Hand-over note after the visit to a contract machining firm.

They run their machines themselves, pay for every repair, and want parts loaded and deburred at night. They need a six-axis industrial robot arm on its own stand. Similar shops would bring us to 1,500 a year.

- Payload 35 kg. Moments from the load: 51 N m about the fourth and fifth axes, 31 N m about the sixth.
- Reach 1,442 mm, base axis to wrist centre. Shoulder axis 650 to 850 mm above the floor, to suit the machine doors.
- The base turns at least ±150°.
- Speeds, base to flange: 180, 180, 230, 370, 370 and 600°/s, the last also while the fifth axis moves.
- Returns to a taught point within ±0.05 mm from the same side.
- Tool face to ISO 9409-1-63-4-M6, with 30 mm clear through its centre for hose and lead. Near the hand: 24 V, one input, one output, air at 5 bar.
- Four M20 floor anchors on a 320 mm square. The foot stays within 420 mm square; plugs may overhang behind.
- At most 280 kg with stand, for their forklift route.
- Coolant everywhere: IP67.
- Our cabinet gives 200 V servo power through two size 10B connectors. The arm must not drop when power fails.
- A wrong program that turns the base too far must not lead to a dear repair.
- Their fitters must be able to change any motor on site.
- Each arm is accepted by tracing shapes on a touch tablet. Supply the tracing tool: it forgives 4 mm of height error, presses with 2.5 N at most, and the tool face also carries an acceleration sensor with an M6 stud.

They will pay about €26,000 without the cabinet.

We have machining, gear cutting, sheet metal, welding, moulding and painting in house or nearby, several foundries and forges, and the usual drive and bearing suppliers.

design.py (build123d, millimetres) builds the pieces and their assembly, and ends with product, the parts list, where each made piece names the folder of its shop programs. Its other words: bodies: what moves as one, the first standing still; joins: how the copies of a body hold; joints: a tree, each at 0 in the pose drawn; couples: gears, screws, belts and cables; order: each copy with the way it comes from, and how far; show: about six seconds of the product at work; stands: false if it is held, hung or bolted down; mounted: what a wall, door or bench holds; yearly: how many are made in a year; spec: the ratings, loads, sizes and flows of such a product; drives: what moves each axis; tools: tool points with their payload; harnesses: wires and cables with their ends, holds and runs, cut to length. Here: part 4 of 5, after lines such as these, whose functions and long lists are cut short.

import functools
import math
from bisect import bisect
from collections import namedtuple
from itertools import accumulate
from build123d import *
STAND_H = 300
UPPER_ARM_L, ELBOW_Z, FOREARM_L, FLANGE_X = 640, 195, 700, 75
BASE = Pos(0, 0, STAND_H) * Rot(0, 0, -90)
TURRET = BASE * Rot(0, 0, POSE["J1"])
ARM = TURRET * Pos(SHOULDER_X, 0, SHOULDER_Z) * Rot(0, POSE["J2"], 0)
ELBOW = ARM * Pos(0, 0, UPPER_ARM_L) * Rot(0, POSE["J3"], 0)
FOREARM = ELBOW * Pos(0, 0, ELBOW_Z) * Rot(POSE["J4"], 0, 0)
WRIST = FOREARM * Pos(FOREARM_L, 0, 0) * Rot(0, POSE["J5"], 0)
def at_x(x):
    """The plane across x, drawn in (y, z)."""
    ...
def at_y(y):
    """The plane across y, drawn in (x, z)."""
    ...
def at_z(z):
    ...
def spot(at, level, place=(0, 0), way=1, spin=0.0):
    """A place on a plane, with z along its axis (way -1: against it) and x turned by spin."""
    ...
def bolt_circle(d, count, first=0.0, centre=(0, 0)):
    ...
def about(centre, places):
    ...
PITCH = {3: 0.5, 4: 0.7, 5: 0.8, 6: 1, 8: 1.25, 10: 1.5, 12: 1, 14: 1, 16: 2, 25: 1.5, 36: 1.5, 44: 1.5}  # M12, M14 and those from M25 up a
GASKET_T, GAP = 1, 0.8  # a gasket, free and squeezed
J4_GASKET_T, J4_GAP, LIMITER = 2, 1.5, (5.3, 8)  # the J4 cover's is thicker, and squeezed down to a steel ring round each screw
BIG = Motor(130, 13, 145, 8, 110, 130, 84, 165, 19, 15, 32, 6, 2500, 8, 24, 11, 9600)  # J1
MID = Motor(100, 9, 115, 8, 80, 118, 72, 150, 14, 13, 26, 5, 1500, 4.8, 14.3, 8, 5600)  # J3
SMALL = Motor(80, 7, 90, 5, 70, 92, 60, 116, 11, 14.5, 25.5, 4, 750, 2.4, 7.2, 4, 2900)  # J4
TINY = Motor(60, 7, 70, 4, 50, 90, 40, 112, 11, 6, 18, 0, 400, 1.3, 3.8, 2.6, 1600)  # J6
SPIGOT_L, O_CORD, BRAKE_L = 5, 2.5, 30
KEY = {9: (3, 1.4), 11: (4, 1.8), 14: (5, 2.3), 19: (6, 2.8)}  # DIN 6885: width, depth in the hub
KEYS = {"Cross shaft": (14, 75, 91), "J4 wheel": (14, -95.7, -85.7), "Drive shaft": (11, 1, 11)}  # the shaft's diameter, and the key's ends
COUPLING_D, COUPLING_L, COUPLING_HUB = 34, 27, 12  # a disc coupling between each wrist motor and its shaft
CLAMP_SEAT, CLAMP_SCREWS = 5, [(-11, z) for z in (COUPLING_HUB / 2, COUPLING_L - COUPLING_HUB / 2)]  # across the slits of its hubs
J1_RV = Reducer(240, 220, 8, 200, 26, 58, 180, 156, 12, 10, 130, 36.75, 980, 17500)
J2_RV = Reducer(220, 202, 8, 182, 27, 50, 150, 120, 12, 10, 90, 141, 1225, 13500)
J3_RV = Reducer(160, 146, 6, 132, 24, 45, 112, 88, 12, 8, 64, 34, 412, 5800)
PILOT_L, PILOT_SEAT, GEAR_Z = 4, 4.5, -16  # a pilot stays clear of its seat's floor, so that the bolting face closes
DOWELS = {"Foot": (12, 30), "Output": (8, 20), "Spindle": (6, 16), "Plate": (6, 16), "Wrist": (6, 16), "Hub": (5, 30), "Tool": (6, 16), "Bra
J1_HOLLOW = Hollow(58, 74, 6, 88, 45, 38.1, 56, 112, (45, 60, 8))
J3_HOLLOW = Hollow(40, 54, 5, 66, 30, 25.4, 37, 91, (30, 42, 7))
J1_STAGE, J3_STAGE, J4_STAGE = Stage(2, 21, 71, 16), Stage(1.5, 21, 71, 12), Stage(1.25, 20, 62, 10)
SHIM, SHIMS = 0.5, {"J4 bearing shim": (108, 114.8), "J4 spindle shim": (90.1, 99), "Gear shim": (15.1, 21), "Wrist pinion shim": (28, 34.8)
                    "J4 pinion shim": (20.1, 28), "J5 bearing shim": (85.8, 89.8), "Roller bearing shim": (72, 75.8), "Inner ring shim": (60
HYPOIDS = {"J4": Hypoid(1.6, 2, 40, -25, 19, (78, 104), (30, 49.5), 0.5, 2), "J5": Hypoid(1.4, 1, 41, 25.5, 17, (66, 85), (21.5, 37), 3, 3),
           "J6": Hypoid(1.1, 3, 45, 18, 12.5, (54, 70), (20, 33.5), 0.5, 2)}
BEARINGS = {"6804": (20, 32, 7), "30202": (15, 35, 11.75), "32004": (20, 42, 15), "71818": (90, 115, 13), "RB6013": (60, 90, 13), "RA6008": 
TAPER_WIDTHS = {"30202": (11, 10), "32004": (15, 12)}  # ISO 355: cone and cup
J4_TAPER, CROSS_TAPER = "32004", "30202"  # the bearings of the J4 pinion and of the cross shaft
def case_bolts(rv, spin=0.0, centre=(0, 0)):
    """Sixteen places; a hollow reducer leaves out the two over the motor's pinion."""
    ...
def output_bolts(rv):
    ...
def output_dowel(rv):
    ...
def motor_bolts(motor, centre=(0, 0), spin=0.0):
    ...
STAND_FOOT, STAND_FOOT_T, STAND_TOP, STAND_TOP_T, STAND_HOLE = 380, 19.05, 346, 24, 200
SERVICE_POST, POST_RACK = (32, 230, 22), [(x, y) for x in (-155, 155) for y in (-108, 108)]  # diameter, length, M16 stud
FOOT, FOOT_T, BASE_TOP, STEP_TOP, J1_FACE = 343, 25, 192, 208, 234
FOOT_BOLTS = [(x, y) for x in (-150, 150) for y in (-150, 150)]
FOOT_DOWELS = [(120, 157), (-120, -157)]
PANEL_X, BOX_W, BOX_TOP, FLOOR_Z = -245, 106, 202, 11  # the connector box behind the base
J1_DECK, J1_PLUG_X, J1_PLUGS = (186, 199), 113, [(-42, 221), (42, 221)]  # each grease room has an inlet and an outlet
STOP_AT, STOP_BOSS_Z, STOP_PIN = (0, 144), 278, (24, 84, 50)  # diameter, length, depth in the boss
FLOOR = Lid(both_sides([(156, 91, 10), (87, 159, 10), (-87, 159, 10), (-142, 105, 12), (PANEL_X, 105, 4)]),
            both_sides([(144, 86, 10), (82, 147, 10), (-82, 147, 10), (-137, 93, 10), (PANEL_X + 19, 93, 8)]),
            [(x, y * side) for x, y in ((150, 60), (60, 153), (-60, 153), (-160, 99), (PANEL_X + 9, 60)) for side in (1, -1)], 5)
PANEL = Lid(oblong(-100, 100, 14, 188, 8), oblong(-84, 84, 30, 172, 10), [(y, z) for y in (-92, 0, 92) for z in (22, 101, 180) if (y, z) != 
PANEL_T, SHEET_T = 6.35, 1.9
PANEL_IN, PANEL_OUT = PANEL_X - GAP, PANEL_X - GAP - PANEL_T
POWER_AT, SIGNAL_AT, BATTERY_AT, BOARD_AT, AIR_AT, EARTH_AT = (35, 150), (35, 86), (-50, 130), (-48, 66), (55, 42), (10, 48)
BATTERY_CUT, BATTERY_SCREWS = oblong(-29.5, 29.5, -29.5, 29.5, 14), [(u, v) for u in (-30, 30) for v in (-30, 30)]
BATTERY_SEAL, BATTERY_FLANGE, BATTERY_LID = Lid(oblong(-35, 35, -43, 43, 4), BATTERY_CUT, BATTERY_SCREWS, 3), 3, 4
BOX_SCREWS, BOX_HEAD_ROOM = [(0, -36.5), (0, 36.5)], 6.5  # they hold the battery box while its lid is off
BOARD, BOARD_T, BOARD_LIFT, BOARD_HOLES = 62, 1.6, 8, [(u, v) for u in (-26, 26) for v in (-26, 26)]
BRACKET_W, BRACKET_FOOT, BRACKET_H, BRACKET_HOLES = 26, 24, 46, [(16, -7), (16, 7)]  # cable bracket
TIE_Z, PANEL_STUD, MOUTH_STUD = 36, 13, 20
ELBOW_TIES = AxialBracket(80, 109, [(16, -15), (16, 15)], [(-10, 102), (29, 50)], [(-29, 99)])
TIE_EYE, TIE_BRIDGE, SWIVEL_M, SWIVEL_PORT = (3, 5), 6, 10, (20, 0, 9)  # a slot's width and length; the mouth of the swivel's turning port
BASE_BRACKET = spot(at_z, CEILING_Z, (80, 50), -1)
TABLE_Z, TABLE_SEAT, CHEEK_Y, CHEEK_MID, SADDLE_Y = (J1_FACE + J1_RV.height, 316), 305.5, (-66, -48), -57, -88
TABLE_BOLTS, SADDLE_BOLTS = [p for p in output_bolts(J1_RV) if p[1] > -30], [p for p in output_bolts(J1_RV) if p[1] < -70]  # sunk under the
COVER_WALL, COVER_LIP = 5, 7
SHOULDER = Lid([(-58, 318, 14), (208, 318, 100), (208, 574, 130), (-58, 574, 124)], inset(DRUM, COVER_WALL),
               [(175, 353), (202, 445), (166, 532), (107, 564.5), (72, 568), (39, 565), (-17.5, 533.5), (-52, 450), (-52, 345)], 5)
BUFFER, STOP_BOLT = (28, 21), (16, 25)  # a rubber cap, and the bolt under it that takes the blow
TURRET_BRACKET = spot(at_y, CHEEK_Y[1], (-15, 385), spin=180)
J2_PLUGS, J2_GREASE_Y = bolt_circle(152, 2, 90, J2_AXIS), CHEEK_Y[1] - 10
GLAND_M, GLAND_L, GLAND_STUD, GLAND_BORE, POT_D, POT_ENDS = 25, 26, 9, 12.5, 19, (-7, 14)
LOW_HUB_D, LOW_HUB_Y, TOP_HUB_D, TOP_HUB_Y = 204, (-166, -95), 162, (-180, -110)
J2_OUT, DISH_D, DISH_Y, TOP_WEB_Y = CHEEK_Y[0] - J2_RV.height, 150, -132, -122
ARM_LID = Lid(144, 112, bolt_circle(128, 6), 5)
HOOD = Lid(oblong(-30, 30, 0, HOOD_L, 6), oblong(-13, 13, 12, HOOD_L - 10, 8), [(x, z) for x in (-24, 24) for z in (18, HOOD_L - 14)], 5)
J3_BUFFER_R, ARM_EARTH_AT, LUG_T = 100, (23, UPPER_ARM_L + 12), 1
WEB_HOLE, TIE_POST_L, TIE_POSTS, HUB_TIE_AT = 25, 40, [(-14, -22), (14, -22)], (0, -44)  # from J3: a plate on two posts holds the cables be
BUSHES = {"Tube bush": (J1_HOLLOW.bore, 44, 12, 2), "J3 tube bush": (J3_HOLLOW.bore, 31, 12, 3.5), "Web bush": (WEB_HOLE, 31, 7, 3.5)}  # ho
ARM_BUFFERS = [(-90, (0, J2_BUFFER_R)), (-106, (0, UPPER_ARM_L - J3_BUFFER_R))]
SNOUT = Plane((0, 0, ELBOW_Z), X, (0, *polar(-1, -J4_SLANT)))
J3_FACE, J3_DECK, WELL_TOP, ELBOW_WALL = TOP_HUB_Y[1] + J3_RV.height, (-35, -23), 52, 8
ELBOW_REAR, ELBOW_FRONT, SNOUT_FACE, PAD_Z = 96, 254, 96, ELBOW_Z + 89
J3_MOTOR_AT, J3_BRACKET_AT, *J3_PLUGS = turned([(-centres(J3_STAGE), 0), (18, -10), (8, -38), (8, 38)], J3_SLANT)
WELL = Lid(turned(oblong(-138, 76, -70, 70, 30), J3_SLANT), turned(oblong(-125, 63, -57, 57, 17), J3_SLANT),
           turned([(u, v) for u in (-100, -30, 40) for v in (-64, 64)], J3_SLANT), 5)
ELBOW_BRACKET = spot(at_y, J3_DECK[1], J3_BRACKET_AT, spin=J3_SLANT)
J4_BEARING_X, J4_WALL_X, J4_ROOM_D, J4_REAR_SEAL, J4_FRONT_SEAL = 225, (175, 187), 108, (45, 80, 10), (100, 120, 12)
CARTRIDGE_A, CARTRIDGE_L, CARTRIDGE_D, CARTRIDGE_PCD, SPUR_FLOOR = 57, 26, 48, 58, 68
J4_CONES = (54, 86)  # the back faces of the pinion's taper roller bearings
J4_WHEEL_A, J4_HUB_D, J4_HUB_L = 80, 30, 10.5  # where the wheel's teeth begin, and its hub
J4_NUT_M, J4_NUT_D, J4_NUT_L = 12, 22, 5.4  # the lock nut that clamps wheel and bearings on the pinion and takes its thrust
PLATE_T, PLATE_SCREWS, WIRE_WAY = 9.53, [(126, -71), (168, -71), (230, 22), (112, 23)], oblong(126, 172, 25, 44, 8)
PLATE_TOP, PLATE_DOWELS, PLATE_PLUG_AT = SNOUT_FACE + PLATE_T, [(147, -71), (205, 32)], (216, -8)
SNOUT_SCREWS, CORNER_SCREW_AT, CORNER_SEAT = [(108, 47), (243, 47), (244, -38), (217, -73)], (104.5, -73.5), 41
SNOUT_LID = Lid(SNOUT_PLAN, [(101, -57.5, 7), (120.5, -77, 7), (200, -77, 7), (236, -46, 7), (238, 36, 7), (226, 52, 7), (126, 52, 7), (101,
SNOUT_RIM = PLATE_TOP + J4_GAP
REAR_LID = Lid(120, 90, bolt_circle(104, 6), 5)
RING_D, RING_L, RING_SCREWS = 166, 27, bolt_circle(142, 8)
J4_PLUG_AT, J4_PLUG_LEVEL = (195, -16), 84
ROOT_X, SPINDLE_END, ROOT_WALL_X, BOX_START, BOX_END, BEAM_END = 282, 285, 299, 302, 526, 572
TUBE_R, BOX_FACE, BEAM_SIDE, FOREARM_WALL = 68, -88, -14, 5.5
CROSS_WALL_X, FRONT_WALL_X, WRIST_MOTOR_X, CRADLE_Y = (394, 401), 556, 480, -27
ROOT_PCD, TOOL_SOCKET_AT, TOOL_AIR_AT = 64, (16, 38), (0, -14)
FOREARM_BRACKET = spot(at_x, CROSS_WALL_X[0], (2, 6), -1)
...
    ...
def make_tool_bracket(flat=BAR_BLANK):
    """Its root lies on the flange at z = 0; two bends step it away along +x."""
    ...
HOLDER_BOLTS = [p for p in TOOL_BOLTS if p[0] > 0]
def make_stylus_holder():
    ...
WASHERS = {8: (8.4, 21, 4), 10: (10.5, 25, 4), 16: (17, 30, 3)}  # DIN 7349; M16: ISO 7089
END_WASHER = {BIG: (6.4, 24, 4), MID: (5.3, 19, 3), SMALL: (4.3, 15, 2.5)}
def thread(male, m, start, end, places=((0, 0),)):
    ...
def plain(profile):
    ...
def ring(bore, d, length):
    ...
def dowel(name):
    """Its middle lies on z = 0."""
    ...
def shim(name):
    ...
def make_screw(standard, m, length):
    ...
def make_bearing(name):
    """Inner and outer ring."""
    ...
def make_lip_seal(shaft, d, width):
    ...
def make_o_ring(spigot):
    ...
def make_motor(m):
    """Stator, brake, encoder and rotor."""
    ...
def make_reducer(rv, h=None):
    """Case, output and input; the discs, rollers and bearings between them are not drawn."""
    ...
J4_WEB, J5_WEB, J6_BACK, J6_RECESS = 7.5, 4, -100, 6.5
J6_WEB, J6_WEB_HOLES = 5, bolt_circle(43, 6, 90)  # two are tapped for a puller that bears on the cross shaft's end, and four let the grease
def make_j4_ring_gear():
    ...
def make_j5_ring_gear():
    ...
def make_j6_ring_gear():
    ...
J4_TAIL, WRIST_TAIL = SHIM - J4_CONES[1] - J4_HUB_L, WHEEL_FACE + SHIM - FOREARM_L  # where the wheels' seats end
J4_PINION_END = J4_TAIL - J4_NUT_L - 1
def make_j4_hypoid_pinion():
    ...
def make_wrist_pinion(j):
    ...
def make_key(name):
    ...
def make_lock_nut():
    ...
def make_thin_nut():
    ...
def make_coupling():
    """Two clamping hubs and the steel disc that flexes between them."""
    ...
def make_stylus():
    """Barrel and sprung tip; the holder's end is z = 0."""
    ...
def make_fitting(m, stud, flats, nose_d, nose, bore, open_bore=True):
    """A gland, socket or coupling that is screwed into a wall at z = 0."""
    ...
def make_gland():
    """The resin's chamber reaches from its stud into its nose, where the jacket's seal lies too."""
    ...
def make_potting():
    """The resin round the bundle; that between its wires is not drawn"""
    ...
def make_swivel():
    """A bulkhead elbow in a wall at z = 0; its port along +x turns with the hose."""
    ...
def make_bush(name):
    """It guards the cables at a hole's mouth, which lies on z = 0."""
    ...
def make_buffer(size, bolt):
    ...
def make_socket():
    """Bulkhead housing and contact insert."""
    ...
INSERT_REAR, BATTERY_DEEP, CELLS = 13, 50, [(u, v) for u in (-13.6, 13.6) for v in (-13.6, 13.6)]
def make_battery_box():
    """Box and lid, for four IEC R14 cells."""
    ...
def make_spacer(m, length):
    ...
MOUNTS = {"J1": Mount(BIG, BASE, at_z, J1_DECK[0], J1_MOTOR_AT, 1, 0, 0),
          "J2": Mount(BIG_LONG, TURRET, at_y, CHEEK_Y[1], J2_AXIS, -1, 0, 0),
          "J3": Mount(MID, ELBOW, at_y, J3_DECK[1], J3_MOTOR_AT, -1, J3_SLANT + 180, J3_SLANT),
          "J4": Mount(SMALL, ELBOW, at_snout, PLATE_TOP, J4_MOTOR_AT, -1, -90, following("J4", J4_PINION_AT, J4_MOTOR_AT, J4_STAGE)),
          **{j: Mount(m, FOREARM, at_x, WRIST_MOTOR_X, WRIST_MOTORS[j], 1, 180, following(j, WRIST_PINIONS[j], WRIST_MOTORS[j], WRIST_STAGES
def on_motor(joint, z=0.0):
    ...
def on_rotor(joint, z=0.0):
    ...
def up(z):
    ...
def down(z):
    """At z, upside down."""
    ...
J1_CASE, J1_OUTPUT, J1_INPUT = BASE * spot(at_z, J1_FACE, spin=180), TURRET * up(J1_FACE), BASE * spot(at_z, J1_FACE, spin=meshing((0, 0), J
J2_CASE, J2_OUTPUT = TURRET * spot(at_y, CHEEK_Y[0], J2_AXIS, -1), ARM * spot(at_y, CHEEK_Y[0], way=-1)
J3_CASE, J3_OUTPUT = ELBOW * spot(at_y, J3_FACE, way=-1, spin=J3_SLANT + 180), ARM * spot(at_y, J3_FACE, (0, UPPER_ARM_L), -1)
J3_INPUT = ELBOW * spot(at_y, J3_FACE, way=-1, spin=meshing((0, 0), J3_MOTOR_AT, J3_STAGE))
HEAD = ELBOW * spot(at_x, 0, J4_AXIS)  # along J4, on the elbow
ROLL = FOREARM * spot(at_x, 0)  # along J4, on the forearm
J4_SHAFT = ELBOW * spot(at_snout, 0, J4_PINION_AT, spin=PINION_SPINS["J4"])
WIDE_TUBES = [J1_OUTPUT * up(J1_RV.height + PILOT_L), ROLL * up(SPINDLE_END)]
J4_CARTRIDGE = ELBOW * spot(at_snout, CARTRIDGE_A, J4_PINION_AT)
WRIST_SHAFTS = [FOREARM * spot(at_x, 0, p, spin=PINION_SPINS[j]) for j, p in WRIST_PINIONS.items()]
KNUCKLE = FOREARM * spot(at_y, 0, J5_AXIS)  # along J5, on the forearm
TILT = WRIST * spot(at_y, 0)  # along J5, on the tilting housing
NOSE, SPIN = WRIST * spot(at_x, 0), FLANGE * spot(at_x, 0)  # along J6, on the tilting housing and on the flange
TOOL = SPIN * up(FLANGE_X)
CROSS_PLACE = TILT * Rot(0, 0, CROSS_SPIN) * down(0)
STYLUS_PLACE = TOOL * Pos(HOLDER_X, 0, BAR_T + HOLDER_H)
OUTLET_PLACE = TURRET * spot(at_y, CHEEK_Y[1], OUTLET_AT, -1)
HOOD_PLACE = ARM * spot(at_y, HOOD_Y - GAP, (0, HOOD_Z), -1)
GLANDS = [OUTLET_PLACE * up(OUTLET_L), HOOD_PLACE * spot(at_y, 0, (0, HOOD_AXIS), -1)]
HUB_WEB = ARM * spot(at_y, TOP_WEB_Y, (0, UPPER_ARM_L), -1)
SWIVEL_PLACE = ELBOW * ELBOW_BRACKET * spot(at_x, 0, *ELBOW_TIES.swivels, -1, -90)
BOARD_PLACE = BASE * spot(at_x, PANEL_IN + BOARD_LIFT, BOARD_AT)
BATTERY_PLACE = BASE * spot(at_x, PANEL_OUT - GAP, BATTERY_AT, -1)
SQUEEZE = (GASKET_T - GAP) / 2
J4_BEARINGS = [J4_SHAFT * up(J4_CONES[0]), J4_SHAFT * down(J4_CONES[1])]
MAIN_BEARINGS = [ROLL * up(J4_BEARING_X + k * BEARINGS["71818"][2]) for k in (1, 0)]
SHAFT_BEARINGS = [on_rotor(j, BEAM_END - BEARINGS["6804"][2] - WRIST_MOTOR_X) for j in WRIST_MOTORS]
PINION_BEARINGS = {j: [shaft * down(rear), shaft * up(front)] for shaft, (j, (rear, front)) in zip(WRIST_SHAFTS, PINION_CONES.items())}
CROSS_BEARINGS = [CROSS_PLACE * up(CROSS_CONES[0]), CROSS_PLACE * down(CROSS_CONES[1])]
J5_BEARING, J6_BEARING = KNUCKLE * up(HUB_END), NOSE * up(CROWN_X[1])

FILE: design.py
CAPS = [KNUCKLE * up(HEAD_Y[1]), NOSE * up(TILT_X[1])]


def on_panel(place):
    return BASE * spot(at_x, PANEL_OUT, place, -1)


def spots(frame, at, level, way, places=((0, 0),)):
    return [frame * spot(at, level, p, way) for p in places]


def case_screws(place, rv, length):
    return "ISO4762", rv.screw, length, spots(place, at_z, rv.flange - rv.screw - 0.5, 1, case_bolts(rv))


def gear_screws(place, stage, h, length):
    return "ISO4762", h.screw, length, spots(place, at_z, GEAR_Z - stage.width + h.screw + 0.5, -1, bolt_circle(h.pcd, 6))


def motor_screws(joint, length):
    m = MOUNTS[joint].motor
    return "ISO4762", m.screw, length, spots(on_motor(joint), at_z, -m.flange, -1, motor_bolts(m))


def pinion_screw(joint, length):
    m = MOUNTS[joint].motor
    return "ISO7380", m.end_screw, length, [on_rotor(joint, m.tip + 1 + END_WASHER[m][2])]


# Screws: the body that they belong to, standard, thread, length, and where their heads bear. Cap screws are class 12.9.
# Thread locker holds them all and seals those that pass through a wall; it is no piece here
SCREWS = {
    "Foot bolt": ("base", "ISO4762", 16, 50, spots(BASE, at_z, FOOT_T + WASHERS[16][2], 1, FOOT_BOLTS)),
    "Floor screw": ("base", "ISO7380", 5, 16, spots(BASE, at_z, FLOOR_Z - GAP - PANEL_T, -1, FLOOR.screws)),
    "Base bracket screw": ("base", "ISO4762", 5, 12, spots(BASE * BASE_BRACKET, at_z, SHEET_T, 1, BRACKET_HOLES)),
    "Panel screw": ("base", "ISO4762", 5, 16, spots(BASE, at_x, PANEL_OUT, -1, PANEL.screws)),
    "Socket screw": ("base", "ISO4762", 4, 10, spots(BASE, at_x, PANEL_OUT - 4, -1, SOCKET_SCREWS)),
    "Battery screw": ("base", "ISO4762", 3, 14, spots(BATTERY_PLACE, at_z, BATTERY_FLANGE + GAP + BATTERY_LID, 1, BATTERY_SCREWS)),
    "Battery box screw": ("base", "ISO4762", 3, 10, spots(BATTERY_PLACE, at_z, BATTERY_FLANGE, 1, BOX_SCREWS)),
    "Board screw": ("base", "ISO4762", 3, 6, spots(BOARD_PLACE, at_z, BOARD_T, 1, BOARD_HOLES)),
    "Earth screw": ("base", "ISO4762", 5, 6, spots(BASE, at_x, PANEL_IN + LUG_T, 1, [EARTH_AT])),
    "J1 grease plug": ("base", "ISO7380", 10, 12, spots(BASE, at_x, J1_PLUG_X, 1, J1_PLUGS)),
    "J1 case screw": ("base", *case_screws(J1_CASE, J1_RV, 30)),
    "J1 motor screw": ("base", *motor_screws("J1", 25)),
    "J1 pinion screw": ("J1 rotor", *pinion_screw("J1", 16)),
    "J1 gear screw": ("J1 input", *gear_screws(J1_INPUT, J1_STAGE, J1_HOLLOW, 16)),
    "Turret bolt": ("turret", "ISO4762", 10, 30, spots(TURRET, at_z, TABLE_SEAT, 1, TABLE_BOLTS)),
    "Saddle bolt": ("turret", "ISO4762", 10, 40, spots(TURRET, at_z, TABLE_Z[1], 1, SADDLE_BOLTS)),
    "Turret bracket screw": ("turret", "ISO4762", 5, 12, spots(TURRET * TURRET_BRACKET, at_z, SHEET_T, 1, BRACKET_HOLES)),
    "J2 case screw": ("turret", *case_screws(J2_CASE, J2_RV, 35)),
    "J2 motor screw": ("turret", *motor_screws("J2", 25)),
    "J2 grease plug": ("turret", "ISO7380", 10, 10, spots(TURRET, at_y, CHEEK_Y[1], 1, J2_PLUGS)),
    "Shoulder cover screw": ("turret", "ISO4762", 5, 20, spots(TURRET, at_y, CHEEK_Y[1] + GAP + COVER_LIP, 1, SHOULDER.screws)),
    "Shoulder bolt": ("upper arm", "ISO4762", 10, 35, spots(ARM, at_y, DISH_Y - WASHERS[10][2], -1, output_bolts(J2_RV))),
    "Elbow bolt": ("upper arm", "ISO4762", 8, 30, spots(ARM, at_y, TOP_WEB_Y - WASHERS[8][2], -1, about((0, UPPER_ARM_L), output_bolts(J3_RV)))),
    "Arm cover screw": ("upper arm", "ISO7380", 5, 14, spots(ARM, at_y, TOP_HUB_Y[0] - GAP - COVER_WALL, -1, about((0, UPPER_ARM_L), ARM_LID.screws))),
    "Stop bolt": ("upper arm", "ISO4762", *STOP_BOLT, [ARM * spot(at_y, y, place) for y, place in ARM_BUFFERS]),
    "Arm earth screw": ("upper arm", "ISO4762", 4, 8, spots(ARM, at_y, TOP_WEB_Y - LUG_T, -1, [ARM_EARTH_AT])),
    "Tie plate screw": ("upper arm", "ISO4762", 5, 10, spots(HUB_WEB, at_z, TIE_POST_L + SHEET_T, 1, TIE_POSTS)),
    "Hood screw": ("upper arm", "ISO4762", 5, 16, spots(HOOD_PLACE, at_z, COVER_LIP, 1, HOOD.screws)),
    "J3 case screw": ("elbow", *case_screws(J3_CASE, J3_RV, 30)),
    "J3 motor screw": ("elbow", *motor_screws("J3", 20)),
    "J3 pinion screw": ("J3 rotor", *pinion_screw("J3", 12)),
    "J3 gear screw": ("J3 input", *gear_screws(J3_INPUT, J3_STAGE, J3_HOLLOW, 12)),
    "J3 grease plug": ("elbow", "ISO7380", 10, 12, spots(ELBOW, at_y, J3_DECK[1], 1, J3_PLUGS)),
    "Elbow bracket screw": ("elbow", "ISO4762", 5, 12, spots(ELBOW * ELBOW_BRACKET, at_z, SHEET_T, 1, ELBOW_TIES.holes)),
    "J3 cover screw": ("elbow", "ISO4762", 5, 16, spots(ELBOW, at_y, WELL_TOP + GAP + COVER_LIP, 1, WELL.screws)),
    "Ring screw": ("elbow", "ISO4762", 6, 30, spots(HEAD, at_z, ELBOW_FRONT + RING_L - 9, 1, RING_SCREWS)),
    "Rear cover screw": ("elbow", "ISO4762", 5, 16, spots(HEAD, at_z, ELBOW_REAR - GAP - COVER_LIP, -1, REAR_LID.screws)),
    "Cartridge screw": ("elbow", "ISO4762", 4, 14, spots(J4_CARTRIDGE, at_z, CARTRIDGE_RIM - 4.5, 1, bolt_circle(CARTRIDGE_PCD, 4, 45))),
    "Plate screw": ("elbow", "ISO4762", 5, 20, spots(ELBOW, at_snout, PLATE_TOP, 1, PLATE_SCREWS)),
    "J4 motor screw": ("elbow", *motor_screws("J4", 16)),
    "J4 pinion screw": ("J4 rotor", *pinion_screw("J4", 10)),
    "J4 cover screw": ("elbow", "ISO4762", 5, 16, spots(ELBOW, at_snout, SNOUT_RIM + COVER_LIP, 1, SNOUT_SCREWS)),
    "J4 corner screw": ("elbow", "ISO4762", 5, 50, spots(ELBOW, at_snout, SNOUT_RIM + CORNER_SEAT, 1, [CORNER_SCREW_AT])),
    "J4 grease plug": ("elbow", "ISO7380", 10, 12, spots(ELBOW, at_brow, J4_PLUG_LEVEL, 1, [J4_PLUG_AT])),
    "Plate grease plug": ("elbow", "ISO7380", 10, 10, spots(ELBOW, at_snout, PLATE_TOP, 1, [PLATE_PLUG_AT])),
    "Root bolt": ("forearm", "ISO4762", 6, 80, spots(ROLL, at_z, J4_BEARING_X - J4_WEB, -1, ROOT_BOLTS)),
    "J4 gear screw": ("forearm", "ISO4762", 6, 20, spots(ROLL, at_z, J4_BEARING_X - J4_WEB, -1, J4_GEAR_SCREWS)),
    "Forearm bracket screw": ("forearm", "ISO4762", 5, 8, spots(FOREARM * FOREARM_BRACKET, at_z, SHEET_T, 1, BRACKET_HOLES)),
    "J5 motor screw": ("forearm", *motor_screws("J5", 16)),
    "J6 motor screw": ("forearm", *motor_screws("J6", 16)),
    "Motor bracket screw": ("forearm", "ISO4762", 5, 12, spots(FOREARM, at_y, CRADLE_Y - CRADLE_FOOT, -1, CRADLE_SCREWS)),
    "Forearm cover screw": ("forearm", "ISO7380", 4, 12, spots(FOREARM, at_y, BOX_FACE - GAP - COVER_WALL, -1, SIDE_SEAL.screws)),
    "Beam plug": ("forearm", "ISO4026", 8, 8, [FOREARM * spot(at_y, BEAM_SIDE - sunk, place) for place, sunk in zip(BEAM_PLUGS, (4, 4, 6))]),
    **{f"{j} shaft screw": (f"{j} rotor", "ISO4762", 3, 12, spots(on_rotor(j, TINY.shoulder), at_y, CLAMP_SEAT, 1, CLAMP_SCREWS)) for j in WRIST_MOTORS},
    "Wrist bolt": ("forearm", "ISO4762", 6, 25, spots(FOREARM, at_x, WRIST_EAR_X, 1, WRIST_BOLTS)),
    "Keeper screw": ("forearm", "ISO4026", 4, 4, [FOREARM * spot(at_y, y - 4, place, -1) for y, place in KEEPER_LOCKS]),
    **{f"{j} wheel screw": (f"{j} pinion shaft", "ISO7380", 4, 10, [shaft * down(WHEEL_FACE - END_WASHER[SMALL][2])]) for j, shaft in zip(WRIST_MOTORS, WRIST_SHAFTS)},
    "J5 cap screw": ("forearm", "ISO4762", 4, 12, spots(CAPS[0], at_z, CAP_T - 4.5, 1, J5_CAP_SCREWS)),
    "J5 stop bolt": ("forearm", "ISO4762", *J5_STOP_BOLT, spots(CAPS[0], at_z, CAP_T, 1, [J5_STOP_AT])),
    "Wrist cover screw": ("forearm", "ISO7380", 4, 12, spots(KNUCKLE, at_z, HEAD_Y[0] - GAP - WRIST_RIM, -1, WRIST_LID.screws)),
    "Wrist grease plug": ("forearm", "ISO7380", PORT_M, 6, spots(KNUCKLE, at_z, HEAD_Y[0] - GAP - WRIST_CROWN, -1, WRIST_COVER.cuts[1].places)),
    **{name: (body, "ISO7380", PORT_M, 6, [frame * spot(at, face, place, math.copysign(1, face - room)) for at, face, room, place in ports])
       for name, body, frame, ports in (("Neck grease plug", "forearm", FOREARM, WRIST_PORTS), ("Hand grease plug", "wrist", WRIST, TILT_PORTS))},
    "Hub screw": ("wrist", "ISO4762", 5, 35, spots(TILT, at_z, HUB_END - J5_WEB, -1, HUB_SCREWS)),
    "J6 cap screw": ("wrist", "ISO4762", 4, 12, spots(CAPS[1], at_z, CAP_T - 4.5, 1, WRIST_LID.screws)),
    "Cross shaft screw": ("cross shaft", "ISO7380", 5, 12, [CROSS_PLACE * up(END_WASHER[MID][2] - J6_BACK - J6_RECESS)]),
    "Flange screw": ("flange", "ISO4762", 4, 35, spots(TOOL, at_z, -4.5, 1, bolt_circle(CROWN_PCD, 8, 22.5))),
    "Tool screw": ("flange", "ISO4762", 6, 14, spots(TOOL, at_z, BAR_T, 1, TOOL_BOLTS[2:3])),
    "Holder screw": ("flange", "ISO4762", 6, 20, spots(TOOL, at_z, BAR_T + HOLDER_FOOT, 1, HOLDER_BOLTS))}


def screws(name):
    _, standard, m, length, places = SCREWS[name]
    return [place * make_screw(standard, m, length) for place in places]


if __name__ == "__main__":
    big, big_long, mid, small, tiny_long, tiny = (make_motor(mount.motor) for mount in MOUNTS.values())
    rv1, rv2, rv3 = make_reducer(J1_RV, J1_HOLLOW), make_reducer(J2_RV), make_reducer(J3_RV, J3_HOLLOW)
    socket, battery_box, spacer, buffer, stylus = make_socket(), make_battery_box(), make_spacer(3, BOARD_LIFT), make_buffer(BUFFER, STOP_BOLT), make_stylus()
    cell, gland = plain([(0, 0), (26.2, 0), (26.2, 48.5), (7, 48.5), (7, 50), (0, 50)]), make_gland()
    wide_tube, bracket, coupling, (cone, cup) = make_wide_cable_tube(), make_cable_bracket(), make_coupling(), make_bearing("30202")
    assembly = Compound(children=[
        BASE * up(-STAND_H) * make_stand_foot(),  # Stand foot-1
        BASE * up(STAND_FOOT_T - STAND_H) * make_stand_column(),  # Stand column-1
        BASE * up(-STAND_TOP_T) * make_stand_top(),  # Stand top-1
        *[place * make_service_post() for place in spots(BASE, at_z, -STAND_TOP_T, 1, POST_RACK)],  # Service post
        BASE * make_base(),  # Base-1
        *[place * ring(*WASHERS[16]) for place in spots(BASE, at_z, FOOT_T, 1, FOOT_BOLTS)],  # Foot washer
        *[place * dowel("Foot") for place in spots(BASE, at_z, 0, 1, FOOT_DOWELS)],  # Foot dowel
        BASE * spot(at_z, STOP_BOSS_Z - STOP_PIN[2], STOP_AT) * make_stop_pin(),  # Stop pin-1
        BASE * up(FLOOR_Z - GAP - SQUEEZE) * make_floor_gasket(),  # Floor gasket-1
        BASE * up(FLOOR_Z - GAP - PANEL_T) * make_floor_plate(),  # Floor plate-1
        *[place * bracket for place in (BASE * BASE_BRACKET, TURRET * TURRET_BRACKET)],  # Cable bracket
        BASE * spot(at_x, PANEL_IN - SQUEEZE) * make_panel_gasket(),  # Panel gasket-1
        BASE * spot(at_x, PANEL_OUT) * make_connector_panel(),  # Connector panel-1
        on_panel(POWER_AT) * socket[0],  # Power socket-1
        on_panel(POWER_AT) * socket[1],  # Power insert-1
        on_panel(SIGNAL_AT) * socket[0],  # Signal socket-1
        on_panel(SIGNAL_AT) * socket[1],  # Signal insert-1
        on_panel(AIR_AT) * make_fitting(14, PANEL_STUD, 17, 15, 22, 4),  # Air inlet-1
        BATTERY_PLACE * battery_box[0],  # Battery box-1
        BATTERY_PLACE * battery_box[1],  # Battery lid-1
        *[BATTERY_PLACE * up(z - SQUEEZE) * make_battery_gasket() for z in (-GAP, BATTERY_FLANGE)],  # Battery gasket
        *[place * cell for place in spots(BATTERY_PLACE, at_z, 3.6 - BATTERY_DEEP, 1, CELLS)],  # Cell
        *[place * spacer for place in spots(BOARD_PLACE, at_z, -BOARD_LIFT, 1, BOARD_HOLES)],  # Board spacer
        BOARD_PLACE * make_encoder_board(),  # Encoder board-1
        on_motor("J1") * big[0],  # J1 stator-1
        on_motor("J1") * big[1],  # J1 brake-1
        on_motor("J1") * big[2],  # J1 encoder-1
        on_rotor("J1") * big[3],  # J1 rotor-1
        on_motor("J1", SPIGOT_L / 2) * make_o_ring(BIG.spigot),  # J1 motor O-ring-1
        on_rotor("J1", BIG.shoulder) * make_j1_pinion(),  # J1 pinion-1
        on_rotor("J1", BIG.tip + 1) * ring(*END_WASHER[BIG]),  # J1 pinion washer-1
        J1_CASE * rv1[0],  # J1 reducer case-1
        J1_OUTPUT * rv1[1],  # J1 reducer output-1
        J1_INPUT * rv1[2],  # J1 reducer input-1
        J1_CASE * up(-SPIGOT_L / 2) * make_o_ring(J1_RV.spigot),  # J1 reducer O-ring-1
        J1_INPUT * down(GEAR_Z) * make_j1_centre_gear(),  # J1 centre gear-1
        *[place * wide_tube for place in WIDE_TUBES],  # Wide cable tube
        *[place * up(-J1_HOLLOW.length) * make_bush("Tube bush") for place in WIDE_TUBES],  # Tube bush
        BASE * up(J1_DECK[1] - J1_HOLLOW.seal[2]) * make_lip_seal(*J1_HOLLOW.seal),  # J1 tube seal-1
        *[place * spot(at_z, rv.height, *output_dowel(rv)) * dowel("Output") for place, rv in ((J1_OUTPUT, J1_RV), (J2_OUTPUT, J2_RV), (J3_OUTPUT, J3_RV))],  # Output dowel
        TURRET * make_turret(),  # Turret-1
        TURRET * up(TABLE_Z[1]) * make_turret_boot(),  # Turret boot-1
        J2_CASE * rv2[0],  # J2 reducer case-1
        J2_OUTPUT * rv2[1],  # J2 reducer output-1
        J2_CASE * rv2[2],  # J2 reducer input-1
        J2_CASE * up(-SPIGOT_L / 2) * make_o_ring(J2_RV.spigot),  # J2 reducer O-ring-1
        on_motor("J2") * big_long[0],  # J2 stator-1
        on_motor("J2") * big_long[1],  # J2 brake-1
        on_motor("J2") * big_long[2],  # J2 encoder-1
        on_rotor("J2") * big_long[3],  # J2 rotor-1
        on_motor("J2", SPIGOT_L / 2) * make_o_ring(BIG.spigot),  # J2 motor O-ring-1
        OUTLET_PLACE * make_cable_outlet(),  # Cable outlet-1
        *[place * gland for place in GLANDS],  # Cable gland
        *[place * make_potting() for place in GLANDS],  # Gland potting
        TURRET * spot(at_y, CHEEK_Y[1] + GAP + SQUEEZE, way=-1) * make_shoulder_gasket(),  # Shoulder gasket-1
        TURRET * make_shoulder_cover(),  # Shoulder cover-1
        ARM * make_upper_arm(),  # Upper arm-1
        *[place * down(0) * ring(*WASHERS[10]) for place in SCREWS["Shoulder bolt"][4]],  # Shoulder washer
        *[place * down(0) * ring(*WASHERS[8]) for place in SCREWS["Elbow bolt"][4]],  # Elbow washer
        *[place * buffer for place in SCREWS["Stop bolt"][4]],  # Stop buffer
        HOOD_PLACE * up(-GAP - SQUEEZE) * make_hood_gasket(),  # Hood gasket-1
        HOOD_PLACE * make_cable_hood(),  # Cable hood-1
        ARM * spot(at_y, TOP_HUB_Y[0] + SQUEEZE, (0, UPPER_ARM_L), -1) * make_arm_gasket(),  # Arm gasket-1
        ARM * spot(at_y, TOP_HUB_Y[0] - GAP, (0, UPPER_ARM_L), -1) * make_arm_cover(),  # Arm cover-1
        HUB_WEB * down(0) * make_bush("Web bush"),  # Web bush-1
        *[place * make_spacer(5, TIE_POST_L) for place in spots(HUB_WEB, at_z, 0, 1, TIE_POSTS)],  # Tie post
        HUB_WEB * up(TIE_POST_L) * make_tie_plate(),  # Tie plate-1
        J3_CASE * rv3[0],  # J3 reducer case-1
        J3_OUTPUT * rv3[1],  # J3 reducer output-1
        J3_INPUT * rv3[2],  # J3 reducer input-1
        J3_CASE * up(-SPIGOT_L / 2) * make_o_ring(J3_RV.spigot),  # J3 reducer O-ring-1
        J3_INPUT * down(GEAR_Z) * make_j3_centre_gear(),  # J3 centre gear-1
        J3_OUTPUT * up(J3_RV.height + PILOT_L) * make_narrow_cable_tube(),  # Narrow cable tube-1
        J3_OUTPUT * up(J3_RV.height + PILOT_L - J3_HOLLOW.length) * make_bush("J3 tube bush"),  # J3 tube bush-1
        ELBOW * spot(at_y, J3_DECK[0] + J3_HOLLOW.seal[2], way=-1) * make_lip_seal(*J3_HOLLOW.seal),  # J3 tube seal-1
        ELBOW * make_elbow_housing(),  # Elbow housing-1
        ELBOW * ELBOW_BRACKET * make_elbow_bracket(),  # Elbow bracket-1
        SWIVEL_PLACE * make_swivel(),  # Air swivel-1
        SWIVEL_PLACE * down(-SHEET_T) * make_thin_nut(),  # Air swivel nut-1
        on_motor("J3") * mid[0],  # J3 stator-1
        on_motor("J3") * mid[1],  # J3 brake-1
        on_motor("J3") * mid[2],  # J3 encoder-1
        on_rotor("J3") * mid[3],  # J3 rotor-1
        on_motor("J3", SPIGOT_L / 2) * make_o_ring(MID.spigot),  # J3 motor O-ring-1
        on_rotor("J3", MID.shoulder) * make_j3_pinion(),  # J3 pinion-1
        on_rotor("J3", MID.tip + 1) * ring(*END_WASHER[MID]),  # J3 pinion washer-1
        ELBOW * spot(at_y, WELL_TOP + GAP + SQUEEZE, way=-1) * make_j3_gasket(),  # J3 gasket-1
        ELBOW * make_j3_motor_cover(),  # J3 motor cover-1
        ROLL * up(J4_BEARING_X) * make_j4_spindle(),  # J4 spindle-1
        *[place * make_bearing("71818")[0] for place in MAIN_BEARINGS],  # J4 main bearing inner
        *[place * make_bearing("71818")[1] for place in MAIN_BEARINGS],  # J4 main bearing outer
        *[HEAD * up(J4_BEARING_X + x) * shim("J4 bearing shim") for x in (-SHIM, 2 * BEARINGS["71818"][2])],  # J4 bearing shim
        ROLL * up(J4_BEARING_X + SPINDLE_JOURNAL - SHIM) * shim("J4 spindle shim"),  # J4 spindle shim-1
        ROLL * down(J4_BEARING_X) * make_j4_ring_gear(),  # J4 hypoid ring-1

        *[place * dowel("Spindle") for place in spots(ROLL, at_z, J4_BEARING_X, 1, J4_GEAR_DOWELS) + spots(ROLL, at_z, SPINDLE_END, 1, ROOT_DOWELS)],  # Spindle dowel
        HEAD * up(ELBOW_FRONT) * make_forearm_ring(),  # Forearm ring-1
        HEAD * down(ELBOW_FRONT + RING_L) * make_lip_seal(*J4_FRONT_SEAL),  # J4 front seal-1
        HEAD * up(J4_WALL_X[0]) * make_lip_seal(*J4_REAR_SEAL),  # J4 rear seal-1
        HEAD * down(ELBOW_REAR + SQUEEZE) * make_rear_gasket(),  # Rear gasket-1
        HEAD * down(ELBOW_REAR - GAP) * make_elbow_rear_cover(),  # Elbow rear cover-1
        J4_CARTRIDGE * make_j4_cartridge(),  # J4 cartridge-1
        *[place * make_bearing(J4_TAPER)[0] for place in J4_BEARINGS],  # J4 pinion bearing inner
        *[place * make_bearing(J4_TAPER)[1] for place in J4_BEARINGS],  # J4 pinion bearing outer
        J4_BEARINGS[0] * up(TAPER_WIDTHS[J4_TAPER][0]) * make_j4_pinion_spacer(),  # J4 pinion spacer-1
        J4_SHAFT * down(0) * make_j4_hypoid_pinion(),  # J4 hypoid pinion-1
        J4_BEARINGS[0] * down(0) * shim("J4 pinion shim"),  # J4 pinion shim-1
        J4_SHAFT * up(J4_WHEEL_A) * make_j4_wheel(),  # J4 wheel-1
        J4_SHAFT * down(0) * make_key("J4 wheel"),  # J4 wheel key-1
        J4_SHAFT * up(J4_CONES[1] + J4_HUB_L) * make_lock_nut(),  # J4 lock nut-1
        ELBOW * spot(at_snout, PLATE_TOP, way=-1) * make_j4_motor_plate(),  # J4 motor plate-1
        *[place * dowel("Plate") for place in spots(ELBOW, at_snout, SNOUT_FACE, 1, PLATE_DOWELS)],  # Plate dowel
        on_motor("J4") * small[0],  # J4 stator-1
        on_motor("J4") * small[1],  # J4 brake-1
        on_motor("J4") * small[2],  # J4 encoder-1
        on_rotor("J4") * small[3],  # J4 rotor-1
        on_motor("J4", SPIGOT_L / 2) * make_o_ring(SMALL.spigot),  # J4 motor O-ring-1
        on_rotor("J4", SMALL.shoulder) * make_j4_pinion(),  # J4 pinion-1
        on_rotor("J4", SMALL.tip + 1) * ring(*END_WASHER[SMALL]),  # J4 pinion washer-1
        ELBOW * spot(at_snout, PLATE_TOP + (J4_GAP + J4_GASKET_T) / 2, way=-1) * make_j4_gasket(),  # J4 gasket-1
        *[place * ring(*LIMITER, J4_GAP) for place in spots(ELBOW, at_snout, PLATE_TOP, 1, SNOUT_LID.screws)],  # Gasket limiter
        ELBOW * SNOUT.location * make_j4_motor_cover(),  # J4 motor cover-1
        FOREARM * make_forearm(),  # Forearm-1
        FOREARM * FOREARM_BRACKET * make_forearm_bracket(),  # Forearm bracket-1
        FOREARM * spot(at_x, CROSS_WALL_X[1], TOOL_SOCKET_AT) * make_fitting(14, MOUTH_STUD, 17, 15, 18, 8, False),  # Tool socket-1
        FOREARM * spot(at_x, CROSS_WALL_X[1], TOOL_AIR_AT) * make_fitting(SWIVEL_M, MOUTH_STUD, 14, 13, 12, 4),  # Air outlet-1
        FOREARM * Pos(WRIST_MOTOR_X, 0, 0) * make_motor_bracket(),  # Motor bracket-1
        *[place * dowel("Bracket") for place in spots(FOREARM, at_y, CRADLE_Y, 1, CRADLE_DOWELS)],  # Bracket dowel
        on_motor("J5") * tiny_long[0],  # J5 stator-1
        on_motor("J5") * tiny_long[1],  # J5 brake-1
        on_motor("J5") * tiny_long[2],  # J5 encoder-1
        on_rotor("J5") * tiny_long[3],  # J5 rotor-1
        on_motor("J6") * tiny[0],  # J6 stator-1
        on_motor("J6") * tiny[1],  # J6 brake-1
        on_motor("J6") * tiny[2],  # J6 encoder-1
        on_rotor("J6") * tiny[3],  # J6 rotor-1
        FOREARM * spot(at_y, BOX_FACE + SQUEEZE, way=-1) * make_forearm_gasket(),  # Forearm gasket-1
        FOREARM * make_forearm_cover(),  # Forearm cover-1
        on_rotor("J5", SHAFT_X - WRIST_MOTOR_X) * make_j5_drive_shaft(),  # J5 drive shaft-1
        on_rotor("J6", SHAFT_X - WRIST_MOTOR_X) * make_j6_drive_shaft(),  # J6 drive shaft-1
        *[on_rotor(j, SHAFT_X - WRIST_MOTOR_X) * make_key("Drive shaft") for j in WRIST_MOTORS],  # Drive shaft key
        *[on_rotor(j, TINY.shoulder) * coupling for j in WRIST_MOTORS],  # Shaft coupling
        *[on_motor(j, BEAM_END - 12 - WRIST_MOTOR_X) * make_lip_seal(*SHAFT_SEAL) for j in WRIST_MOTORS],  # Shaft seal
        *[place * make_bearing("6804")[0] for place in SHAFT_BEARINGS],  # Bearing 6804 inner
        *[place * make_bearing("6804")[1] for place in SHAFT_BEARINGS],  # Bearing 6804 outer
        *[place * dowel("Wrist") for place in spots(FOREARM, at_x, BEAM_END, 1, WRIST_DOWELS)],  # Wrist dowel
        FOREARM * make_wrist_body(),  # Wrist body-1
        WRIST_SHAFTS[0] * up(FOREARM_L) * make_wrist_pinion("J5"),  # J5 hypoid pinion-1
        WRIST_SHAFTS[1] * up(FOREARM_L) * make_wrist_pinion("J6"),  # J6 hypoid pinion-1
        *[place * make_bearing(PINION_BORES["J5"].bearing)[0] for place in PINION_BEARINGS["J5"]],  # J5 pinion bearing inner
        *[place * make_bearing(PINION_BORES["J5"].bearing)[1] for place in PINION_BEARINGS["J5"]],  # J5 pinion bearing outer
        *[place * cone for place in PINION_BEARINGS["J6"]],  # Wrist pinion bearing inner
        *[place * cup for place in PINION_BEARINGS["J6"]],  # Wrist pinion bearing outer
        WRIST_SHAFTS[0] * down(PINION_BORES["J5"].end) * shim("J5 pinion shim"),  # J5 pinion shim-1
        WRIST_SHAFTS[1] * down(PINION_BORES["J6"].end) * shim("Wrist pinion shim"),  # Wrist pinion shim-1
        FOREARM * spot(at_x, GEAR_FLOOR, WRIST_PINIONS["J5"]) * make_j5_bearing_keeper(),  # J5 bearing keeper-1
        FOREARM * spot(at_x, GEAR_FLOOR, WRIST_PINIONS["J6"]) * make_bearing_keeper(),  # Bearing keeper-1
        WRIST_SHAFTS[0] * down(GEAR_FLOOR) * make_j5_wheel(),  # J5 wheel-1
        WRIST_SHAFTS[1] * down(GEAR_FLOOR) * make_wrist_wheel(),  # Wrist wheel-1
        *[shaft * down(WHEEL_FACE) * ring(*END_WASHER[SMALL]) for shaft in WRIST_SHAFTS],  # Wrist wheel washer
        J5_BEARING * make_bearing("RB6013")[0],  # J5 bearing inner-1
        J5_BEARING * make_bearing("RB6013")[1],  # J5 bearing outer-1
        *[J5_BEARING * up(z) * shim("J5 bearing shim") for z in (-SHIM, BEARINGS["RB6013"][2])],  # J5 bearing shim
        J6_BEARING * make_bearing("RA6008")[0],  # Roller bearing inner-1
        J6_BEARING * make_bearing("RA6008")[1],  # Roller bearing outer-1
        *[J6_BEARING * up(z) * shim("Roller bearing shim") for z in (-SHIM, BEARINGS["RA6008"][2])],  # Roller bearing shim
        *[place * up(BEARINGS[name][2]) * shim("Inner ring shim") for place, name in ((J5_BEARING, "RB6013"), (J6_BEARING, "RA6008"))],  # Inner ring shim
        CAPS[0] * make_j5_bearing_cap(),  # J5 bearing cap-1
        CAPS[1] * make_bearing_cap(),  # Bearing cap-1
        *[place * down(CAP_T) * make_lip_seal(*CAP_SEAL) for place in CAPS],  # Cap seal
        SCREWS["J5 stop bolt"][4][0] * make_buffer(J5_BUFFER, J5_STOP_BOLT),  # J5 stop buffer-1
        TILT * down(TILT_FACE) * make_j5_hub(),  # J5 hub-1
        *[place * dowel("Hub") for place in spots(TILT, at_z, HUB_END - J5_WEB + DOWELS["Hub"][1] / 2, 1, HUB_DOWELS)],  # Hub dowel
        TILT * down(HUB_END) * make_j5_ring_gear(),  # J5 hypoid ring-1
        *[place * cone for place in CROSS_BEARINGS],  # Cross shaft bearing inner
        *[place * cup for place in CROSS_BEARINGS],  # Cross shaft bearing outer
        CROSS_BEARINGS[0] * up(TAPER_WIDTHS[CROSS_TAPER][0]) * make_cross_shaft_spacer(),  # Cross shaft spacer-1
        *[place * down(0) * shim("Gear shim") for place in CROSS_BEARINGS],  # Gear shim
        CROSS_PLACE * make_cross_shaft(),  # Cross shaft-1
        CROSS_PLACE * make_key("Cross shaft"),  # Cross shaft key-1
        CROSS_PLACE * down(-J6_BACK) * make_j6_ring_gear(),  # J6 hypoid ring-1
        CROSS_PLACE * up(-J6_BACK - J6_RECESS) * ring(*END_WASHER[MID]),  # Cross shaft washer-1
        KNUCKLE * down(HEAD_Y[0] + SQUEEZE) * make_wrist_gasket(),  # Wrist gasket-1
        KNUCKLE * down(HEAD_Y[0] - GAP) * make_wrist_cover(),  # Wrist cover-1
        WRIST * make_tilting_housing(),  # Tilting housing-1
        NOSE * up(TILT_X[0]) * make_wrist_liner(),  # Wrist liner-1
        SPIN * make_bevel_wheel(),  # Bevel wheel-1
        SPIN * down(CROWN_X[0] + LINER_SEAL[2]) * make_lip_seal(*LINER_SEAL),  # Liner seal-1
        SPIN * up(CROWN_X[1]) * make_tool_flange(),  # Tool flange-1
        TOOL * Pos(*TOOL_PIN_AT) * dowel("Tool"),  # Tool dowel-1
        TOOL * make_tool_bracket(),  # Tool bracket-1
        TOOL * up(BAR_T) * make_stylus_holder(),  # Stylus holder-1
        STYLUS_PLACE * stylus[0],  # Stylus-1
        STYLUS_PLACE * stylus[1],  # Stylus tip-1
        TOOL * spot(at_z, BAR_T, TOOL_BOLTS[1]) * make_fitting(6, 14, 22, 24, 48, 3, False),  # Acceleration sensor-1
        *screws("Foot bolt"),  # Foot bolt
        *screws("Floor screw"),  # Floor screw
        *screws("Base bracket screw"),  # Base bracket screw
        *screws("Panel screw"),  # Panel screw
        *screws("Socket screw"),  # Socket screw
        *screws("Battery screw"),  # Battery screw
        *screws("Battery box screw"),  # Battery box screw
        *screws("Board screw"),  # Board screw
        *screws("Earth screw"),  # Earth screw
        *screws("J1 grease plug"),  # J1 grease plug
        *screws("J1 case screw"),  # J1 case screw
        *screws("J1 motor screw"),  # J1 motor screw
        *screws("J1 pinion screw"),  # J1 pinion screw
        *screws("J1 gear screw"),  # J1 gear screw
        *screws("Turret bolt"),  # Turret bolt
        *screws("Saddle bolt"),  # Saddle bolt
        *screws("Turret bracket screw"),  # Turret bracket screw
        *screws("J2 case screw"),  # J2 case screw
        *screws("J2 motor screw"),  # J2 motor screw
        *screws("J2 grease plug"),  # J2 grease plug
        *screws("Shoulder cover screw"),  # Shoulder cover screw
        *screws("Shoulder bolt"),  # Shoulder bolt
        *screws("Elbow bolt"),  # Elbow bolt
        *screws("Arm cover screw"),  # Arm cover screw
        *screws("Stop bolt"),  # Stop bolt
        *screws("Arm earth screw"),  # Arm earth screw
        *screws("Hood screw"),  # Hood screw
        *screws("Tie plate screw"),  # Tie plate screw
        *screws("J3 case screw"),  # J3 case screw
        *screws("J3 motor screw"),  # J3 motor screw
        *screws("J3 pinion screw"),  # J3 pinion screw
        *screws("J3 gear screw"),  # J3 gear screw
        *screws("J3 grease plug"),  # J3 grease plug
        *screws("Elbow bracket screw"),  # Elbow bracket screw
        *screws("J3 cover screw"),  # J3 cover screw
        *screws("Ring screw"),  # Ring screw
        *screws("Rear cover screw"),  # Rear cover screw
        *screws("Cartridge screw"),  # Cartridge screw
        *screws("Plate screw"),  # Plate screw
        *screws("J4 motor screw"),  # J4 motor screw
        *screws("J4 pinion screw"),  # J4 pinion screw
        *screws("J4 cover screw"),  # J4 cover screw
        *screws("J4 corner screw"),  # J4 corner screw
        *screws("J4 grease plug"),  # J4 grease plug
        *screws("Plate grease plug"),  # Plate grease plug
        *screws("Root bolt"),  # Root bolt
        *screws("J4 gear screw"),  # J4 gear screw
        *screws("Forearm bracket screw"),  # Forearm bracket screw
        *screws("J5 motor screw"),  # J5 motor screw
        *screws("J6 motor screw"),  # J6 motor screw
        *screws("Motor bracket screw"),  # Motor bracket screw
        *screws("Forearm cover screw"),  # Forearm cover screw
        *screws("Beam plug"),  # Beam plug
        *screws("J5 shaft screw"),  # J5 shaft screw
        *screws("J6 shaft screw"),  # J6 shaft screw
        *screws("Wrist bolt"),  # Wrist bolt
        *screws("Keeper screw"),  # Keeper screw
        *screws("J5 wheel screw"),  # J5 wheel screw
        *screws("J6 wheel screw"),  # J6 wheel screw
        *screws("J5 cap screw"),  # J5 cap screw
        *screws("J5 stop bolt"),  # J5 stop bolt
        *screws("Wrist cover screw"),  # Wrist cover screw
        *screws("Wrist grease plug"),  # Wrist grease plug
        *screws("Neck grease plug"),  # Neck grease plug
        *screws("Hand grease plug"),  # Hand grease plug
        *screws("Hub screw"),  # Hub screw
        *screws("J6 cap screw"),  # J6 cap screw
        *screws("Cross shaft screw"),  # Cross shaft screw
        *screws("Flange screw"),  # Flange screw
        *screws("Tool screw"),  # Tool screw
        *screws("Holder screw"),  # Holder screw
    ])


# ---------------------------------------------------------------- Pieces
YELLOW, BLACK, GREY, BRIGHT = "#f2df1c paint", "#1d1d1f paint", "#38393b paint", "aluminium"
A356, AL, GEAR_STEEL, C45, S235, DC01 = "aluminium A356", "aluminium 6061-T6", "case-hardening steel 16MnCr5", "steel C45", "mild steel S235", "steel DC01"
# The links of A356 (upper arm, elbow housing, forearm, wrist body, tilting housing) are heat-treated to T6 before they are machined
MADE = [("cast iron", BLACK, ["Base"]), ("ductile iron", YELLOW, ["Turret"]),
        (A356, YELLOW, ["Upper arm", "Elbow housing", "Forearm", "Shoulder cover", "J3 motor cover", "Forearm cover", "Cable hood"]),
        (A356, GREY, ["Wrist body", "Tilting housing", "J4 motor cover"]),
        (AL, YELLOW, ["Arm cover", "Elbow rear cover", "J4 motor plate"]), (AL, GREY, ["Wrist cover"]),
        (AL, BLACK, ["Forearm ring"]), (AL, BRIGHT, ["Motor bracket", "Stylus holder"]), ("aluminium 5052-H32", BRIGHT, ["Tool bracket"]),
        (S235, BLACK, ["Stand foot", "Stand column", "Stand top", "Floor plate"]), (S235, "blackened steel", ["Stop pin"]), (S235, "zinc steel", ["Connector panel", "Service post"]), (DC01, "zinc steel", ["Cable bracket", "Elbow bracket", "Forearm bracket", "Tie plate"]),
        (GEAR_STEEL, "steel", ["J1 pinion", "J1 centre gear", "J3 pinion", "J3 centre gear", "J4 pinion", "J4 wheel", "J5 wheel", "Wrist wheel",
                               "J5 drive shaft", "J6 drive shaft", "Cross shaft", "Bevel wheel"]),
        (C45, "blackened steel", ["Wide cable tube", "Narrow cable tube", "Cable outlet", "J4 spindle", "J4 cartridge", "Bearing cap", "J5 hub", "Bearing keeper", "Wrist liner", "Tool flange", "J5 bearing cap", "J5 bearing keeper"]),
        (C45, "steel", ["J4 pinion spacer", "Cross shaft spacer"]),
        ("rubber NBR", "black rubber", [f"{name} gasket" for name in ("Floor", "Panel", "Battery", "Shoulder", "Hood", "Arm", "J3", "Rear", "J4", "Forearm", "Wrist")]),
        ("rubber NBR", "black rubber", ["Turret boot"]), ("FR4", "green plastic", ["Encoder board"])]
PIECES = {name: {"folder": name.lower().replace(" ", "_"), "material": material, "finish": finish} for material, finish, names in MADE for name in names}
# Each wrist pinion's own parts: the name of its bearings and shim, its keeper and its wheel.
PINION_PARTS = {"J5": ("J5 pinion", "J5 bearing keeper", "J5 wheel"), "J6": ("Wrist pinion", "Bearing keeper", "Wrist wheel")}
for j, (_, keeper, _) in PINION_PARTS.items():
    PIECES[keeper]["threads"] = thread(True, PINION_BORES[j].keeper, 0, KEEPER_L)
PIECES["Service post"]["threads"] = thread(True, 16, 0, POST_STUD)
PIECES["Wrist body"]["threads"] = [{"male": False, "d": cut.size, "pitch": PITCH[cut.size], "from": [cut.mouth, *cut.places[0]], "to": [cut.mouth + KEEPER_L, *cut.places[0]]} for cut in KEEPER_THREADS.values()]


def buy(name, what, material=None, finish=None, grams=None, threads=None):
    PIECES[name] = {key: value for key, value in dict(bought=what, material=material, finish=finish, grams=grams, threads=threads).items() if value}


REDUCERS = {"J1": (J1_RV, J1_HOLLOW), "J2": (J2_RV, None), "J3": (J3_RV, J3_HOLLOW)}
for name, (_, standard, m, length, _) in SCREWS.items():
    buy(name, f"{standard} M{m}x{length}", finish="blackened steel")
for j, (m, *_) in MOUNTS.items():
    sealed = "shaft oil seal, " if m.end_screw else ""  # a shaft that carries a gear stands in grease
    unit = f"{j} AC servo motor 200 V {m.watts} W, {m.rated} N m, 5000 rpm, {m.square} flange, with {sealed}brake and serial encoder"
    buy(f"{j} stator", unit, "steel", "black paint", round(0.6 * m.grams))
    buy(f"{j} brake", unit, "steel", "dark grey paint", round(0.18 * m.grams))
    buy(f"{j} encoder", unit, "PBT-GF30", "#c0281e plastic", round(0.04 * m.grams))
    buy(f"{j} rotor", unit, "steel", "steel", round(0.18 * m.grams), m.end_screw and thread(False, m.end_screw, m.tip, m.tip - 2 * m.end_screw - 2))
    if m.end_screw:
        buy(f"{j} motor O-ring", f"ORING {m.spigot - 4}x{O_CORD}")
for j, (rv, h) in REDUCERS.items():
    unit = f"{'hollow ' * bool(h)}cycloidal reducer {rv.d} mm, {rv.ratio}:1, {rv.rated} N m, with main bearings and output seal"
    buy(f"{j} reducer case", unit, "steel", BLACK, round(0.4 * rv.grams))
    buy(f"{j} reducer output", unit, "steel", "blackened steel", round(0.56 * rv.grams), thread(False, rv.out_screw, rv.height, rv.height - 20, output_bolts(rv)))
    buy(f"{j} reducer input", unit, "steel", "steel", round((0.04 if h else 0.02) * rv.grams), h and thread(False, h.screw, GEAR_Z, -6, bolt_circle(h.pcd, 6)))
    buy(f"{j} reducer O-ring", f"ORING {rv.spigot - 4}x{O_CORD}")
for j, h in HYPOIDS.items():
    unit = f"high-ratio hypoid gear set, {h.starts} and {h.teeth} teeth, module {h.module}, case-hardened and lapped as a pair"
    buy(f"{j} hypoid ring", unit, GEAR_STEEL, "steel", threads=j == "J6" and thread(False, 6, 0, J6_WEB, J6_WEB_HOLES[::3]))
    buy(f"{j} hypoid pinion", unit, GEAR_STEEL, "steel", threads=thread(True, J4_NUT_M, J4_TAIL, J4_PINION_END) if j == "J4" else thread(False, 4, WRIST_TAIL, WRIST_TAIL + 10))
for side in ("inner", "outer"):
    buy(f"Bearing 6804 {side}", "BEARING 6804")
    for name, kind, size, grams in (*((name, "taper roller", "30202", 27) for name in ("Wrist pinion", "Cross shaft")), ("J4 main", "angular contact ball", "71818", 135),
                                    ("J4 pinion", "taper roller", J4_TAPER, 49), ("J5 pinion", "taper roller", "32004", 49), ("J5", "crossed roller", "RB6013", 150), ("Roller", "crossed roller", "RA6008", 45)):
        buy(f"{name} bearing {side}", "{} bearing {}, {} x {} x {}".format(kind, size, *BEARINGS[size]), "steel", "steel", grams)
for name, size in {"J1 tube seal": J1_HOLLOW.seal, "J3 tube seal": J3_HOLLOW.seal, "J4 front seal": J4_FRONT_SEAL, "J4 rear seal": J4_REAR_SEAL,
                   "Shaft seal": SHAFT_SEAL, "Cap seal": CAP_SEAL, "Liner seal": LINER_SEAL}.items():
    buy(name, "rotary lip seal {} x {} x {}, FKM".format(*size), "rubber FKM", "#5a3a28 rubber")
for m, names in ((BIG, ["J1 pinion"]), (MID, ["J3 pinion", "Cross shaft"]), (SMALL, ["J4 pinion", "Wrist wheel"])):
    for name in names:
        buy(f"{name} washer", "shaft end washer {} x {} x {}".format(*END_WASHER[m]), "steel", "blackened steel")
for name, m in (("Shoulder washer", 10), ("Elbow washer", 8)):
    buy(name, f"hardened heavy washer DIN 7349 for M{m}", "steel", "blackened steel")
for name, size in SHIMS.items():
    buy(name, "shim ring {:.0f} x {:.0f} x {}".format(*size, SHIM), "steel", "steel")
buy("Foot washer", "ISO7089 M16")
for name, size in DOWELS.items():
    buy(f"{name} dowel", "ISO2338 {}x{}".format(*size))
for name, (d, start, end) in KEYS.items():
    buy(f"{name} key", f"parallel key DIN 6885 A {KEY[d][0]} x {KEY[d][0]} x {end - start:.0f}", "steel", "steel")
buy("J4 lock nut", f"self-locking bearing lock nut M{J4_NUT_M} x 1, {J4_NUT_D} x {J4_NUT_L}, with a steel friction ring", "steel", "blackened steel", threads=thread(False, J4_NUT_M, 0, J4_NUT_L))
buy("Shaft coupling", f"single-disc servo coupling {COUPLING_D} x {COUPLING_L}, 6 N m, 1 degree, clamping hubs bored {TINY.shaft} with keyways", "aluminium", "aluminium", 55,
    [{"male": False, "d": 3, "pitch": PITCH[3], "from": [x, -0.5, z], "to": [x, -10, z]} for x, z in CLAMP_SCREWS])
buy("Gasket limiter", "spacer ring {} x {} x {}".format(*LIMITER, J4_GAP), "steel", "zinc steel")
buy("Stop buffer", "rubber cap 24 x 28 x 21", "rubber NBR", "black rubber")
buy("J5 stop buffer", "rubber cap 10 x 13 x 7", "rubber NBR", "black rubber")
for name, contacts in (("Power", "modules of 8 x 16 A 400 V, 12 x 10 A 250 V and 17 x 10 A 160 V"), ("Signal", "42 crimp contacts, 10 A 250 V")):
    buy(f"{name} socket", f"heavy-duty bulkhead connector 10B with flange gasket, {contacts}", "aluminium", "grey paint", 130)
    buy(f"{name} insert", PIECES[f"{name} socket"]["bought"], "PC", "light grey plastic", 60)
buy("Battery box", "panel battery box for 4 C cells in series, 6 V, with leads", "ABS", "black plastic", 70)
buy("Battery lid", "lid of the battery box", "ABS", "black plastic", 20)
buy("Cell", "alkaline cell C (LR14) 1.5 V", "steel", "gold paint", 68)
buy("Board spacer", "hexagon spacer M3 x 8, male and female", "brass", "brass", 2, thread(True, 3, 0, -4) + thread(False, 3, BOARD_LIFT, 2))
buy("Tie post", f"hexagon spacer M5 x {TIE_POST_L}, male and female", "steel", "zinc steel", 17, thread(True, 5, 0, -6) + thread(False, 5, TIE_POST_L, TIE_POST_L - 10))
buy("Cable gland", "barrier cable gland M25 x 1.5 with a resin chamber and a jacket seal for 11 to 14 mm, IP68", "PA6", "black plastic", 22, thread(True, GLAND_M, 0, -GLAND_STUD))
buy("Gland potting", "two-part polyurethane potting resin for a barrier gland, 6 ml", "TPU", "black rubber", 5)
for name, (hole, *_) in BUSHES.items():
    buy(name, f"push-in cable bush for a {hole} mm hole, with a rounded mouth", "PA6", "black plastic")
buy("Air inlet", "bulkhead air coupling M14 x 1 for 4 mm hose", "brass", "nickel", 30, thread(True, 14, 0, -PANEL_STUD))
buy("Air outlet", "rotary bulkhead push-in coupling M10 for 4 mm hose, on ball bearings", "brass", "nickel", 24, thread(True, SWIVEL_M, 0, -MOUTH_STUD))
buy("Air swivel", "rotary bulkhead push-in elbow M10 for 4 mm hose, on ball bearings", "brass", "nickel", 28, thread(True, SWIVEL_M, 0, -PANEL_STUD))
buy("Air swivel nut", f"ISO4035 M{SWIVEL_M}")
buy("Tool socket", "M12 panel socket, 4 poles, 60 V 4 A, with O-ring and a JST PH header on its back", "brass", "nickel", 30, thread(True, 14, 0, -MOUTH_STUD))
buy("Stylus", f"sprung capacitive stylus 8 mm, {STYLUS_TRAVEL} mm of travel at 0.5 to 2 N", "aluminium", "white plastic", 5)
buy("Stylus tip", PIECES["Stylus"]["bought"], "aluminium", "white plastic", 1)
buy("Acceleration sensor", "wireless acceleration sensor with its own cell, M6 stud", "aluminium", "black plastic", 55, thread(True, 6, 0, -14))

# ---------------------------------------------------------------- Bodies, joints and drives


def one(*names):
    """Copies by name; a name without a number is the first copy."""
    return [name if name.rpartition("-")[2].isdigit() or name[0] == "@" else f"{name}-1" for name in names]


def each(name, count=None):
    return [f"{name}-{k + 1}" for k in range(count or len(SCREWS[name][4]))]


def casing(j):
    return [f"{j} stator", f"{j} brake", f"{j} encoder"]


def pinion_set(j):
    return [f"{j} rotor", f"{j} pinion", f"{j} pinion washer"]


BODIES = {
    "base": ["Stand foot", "Base"],
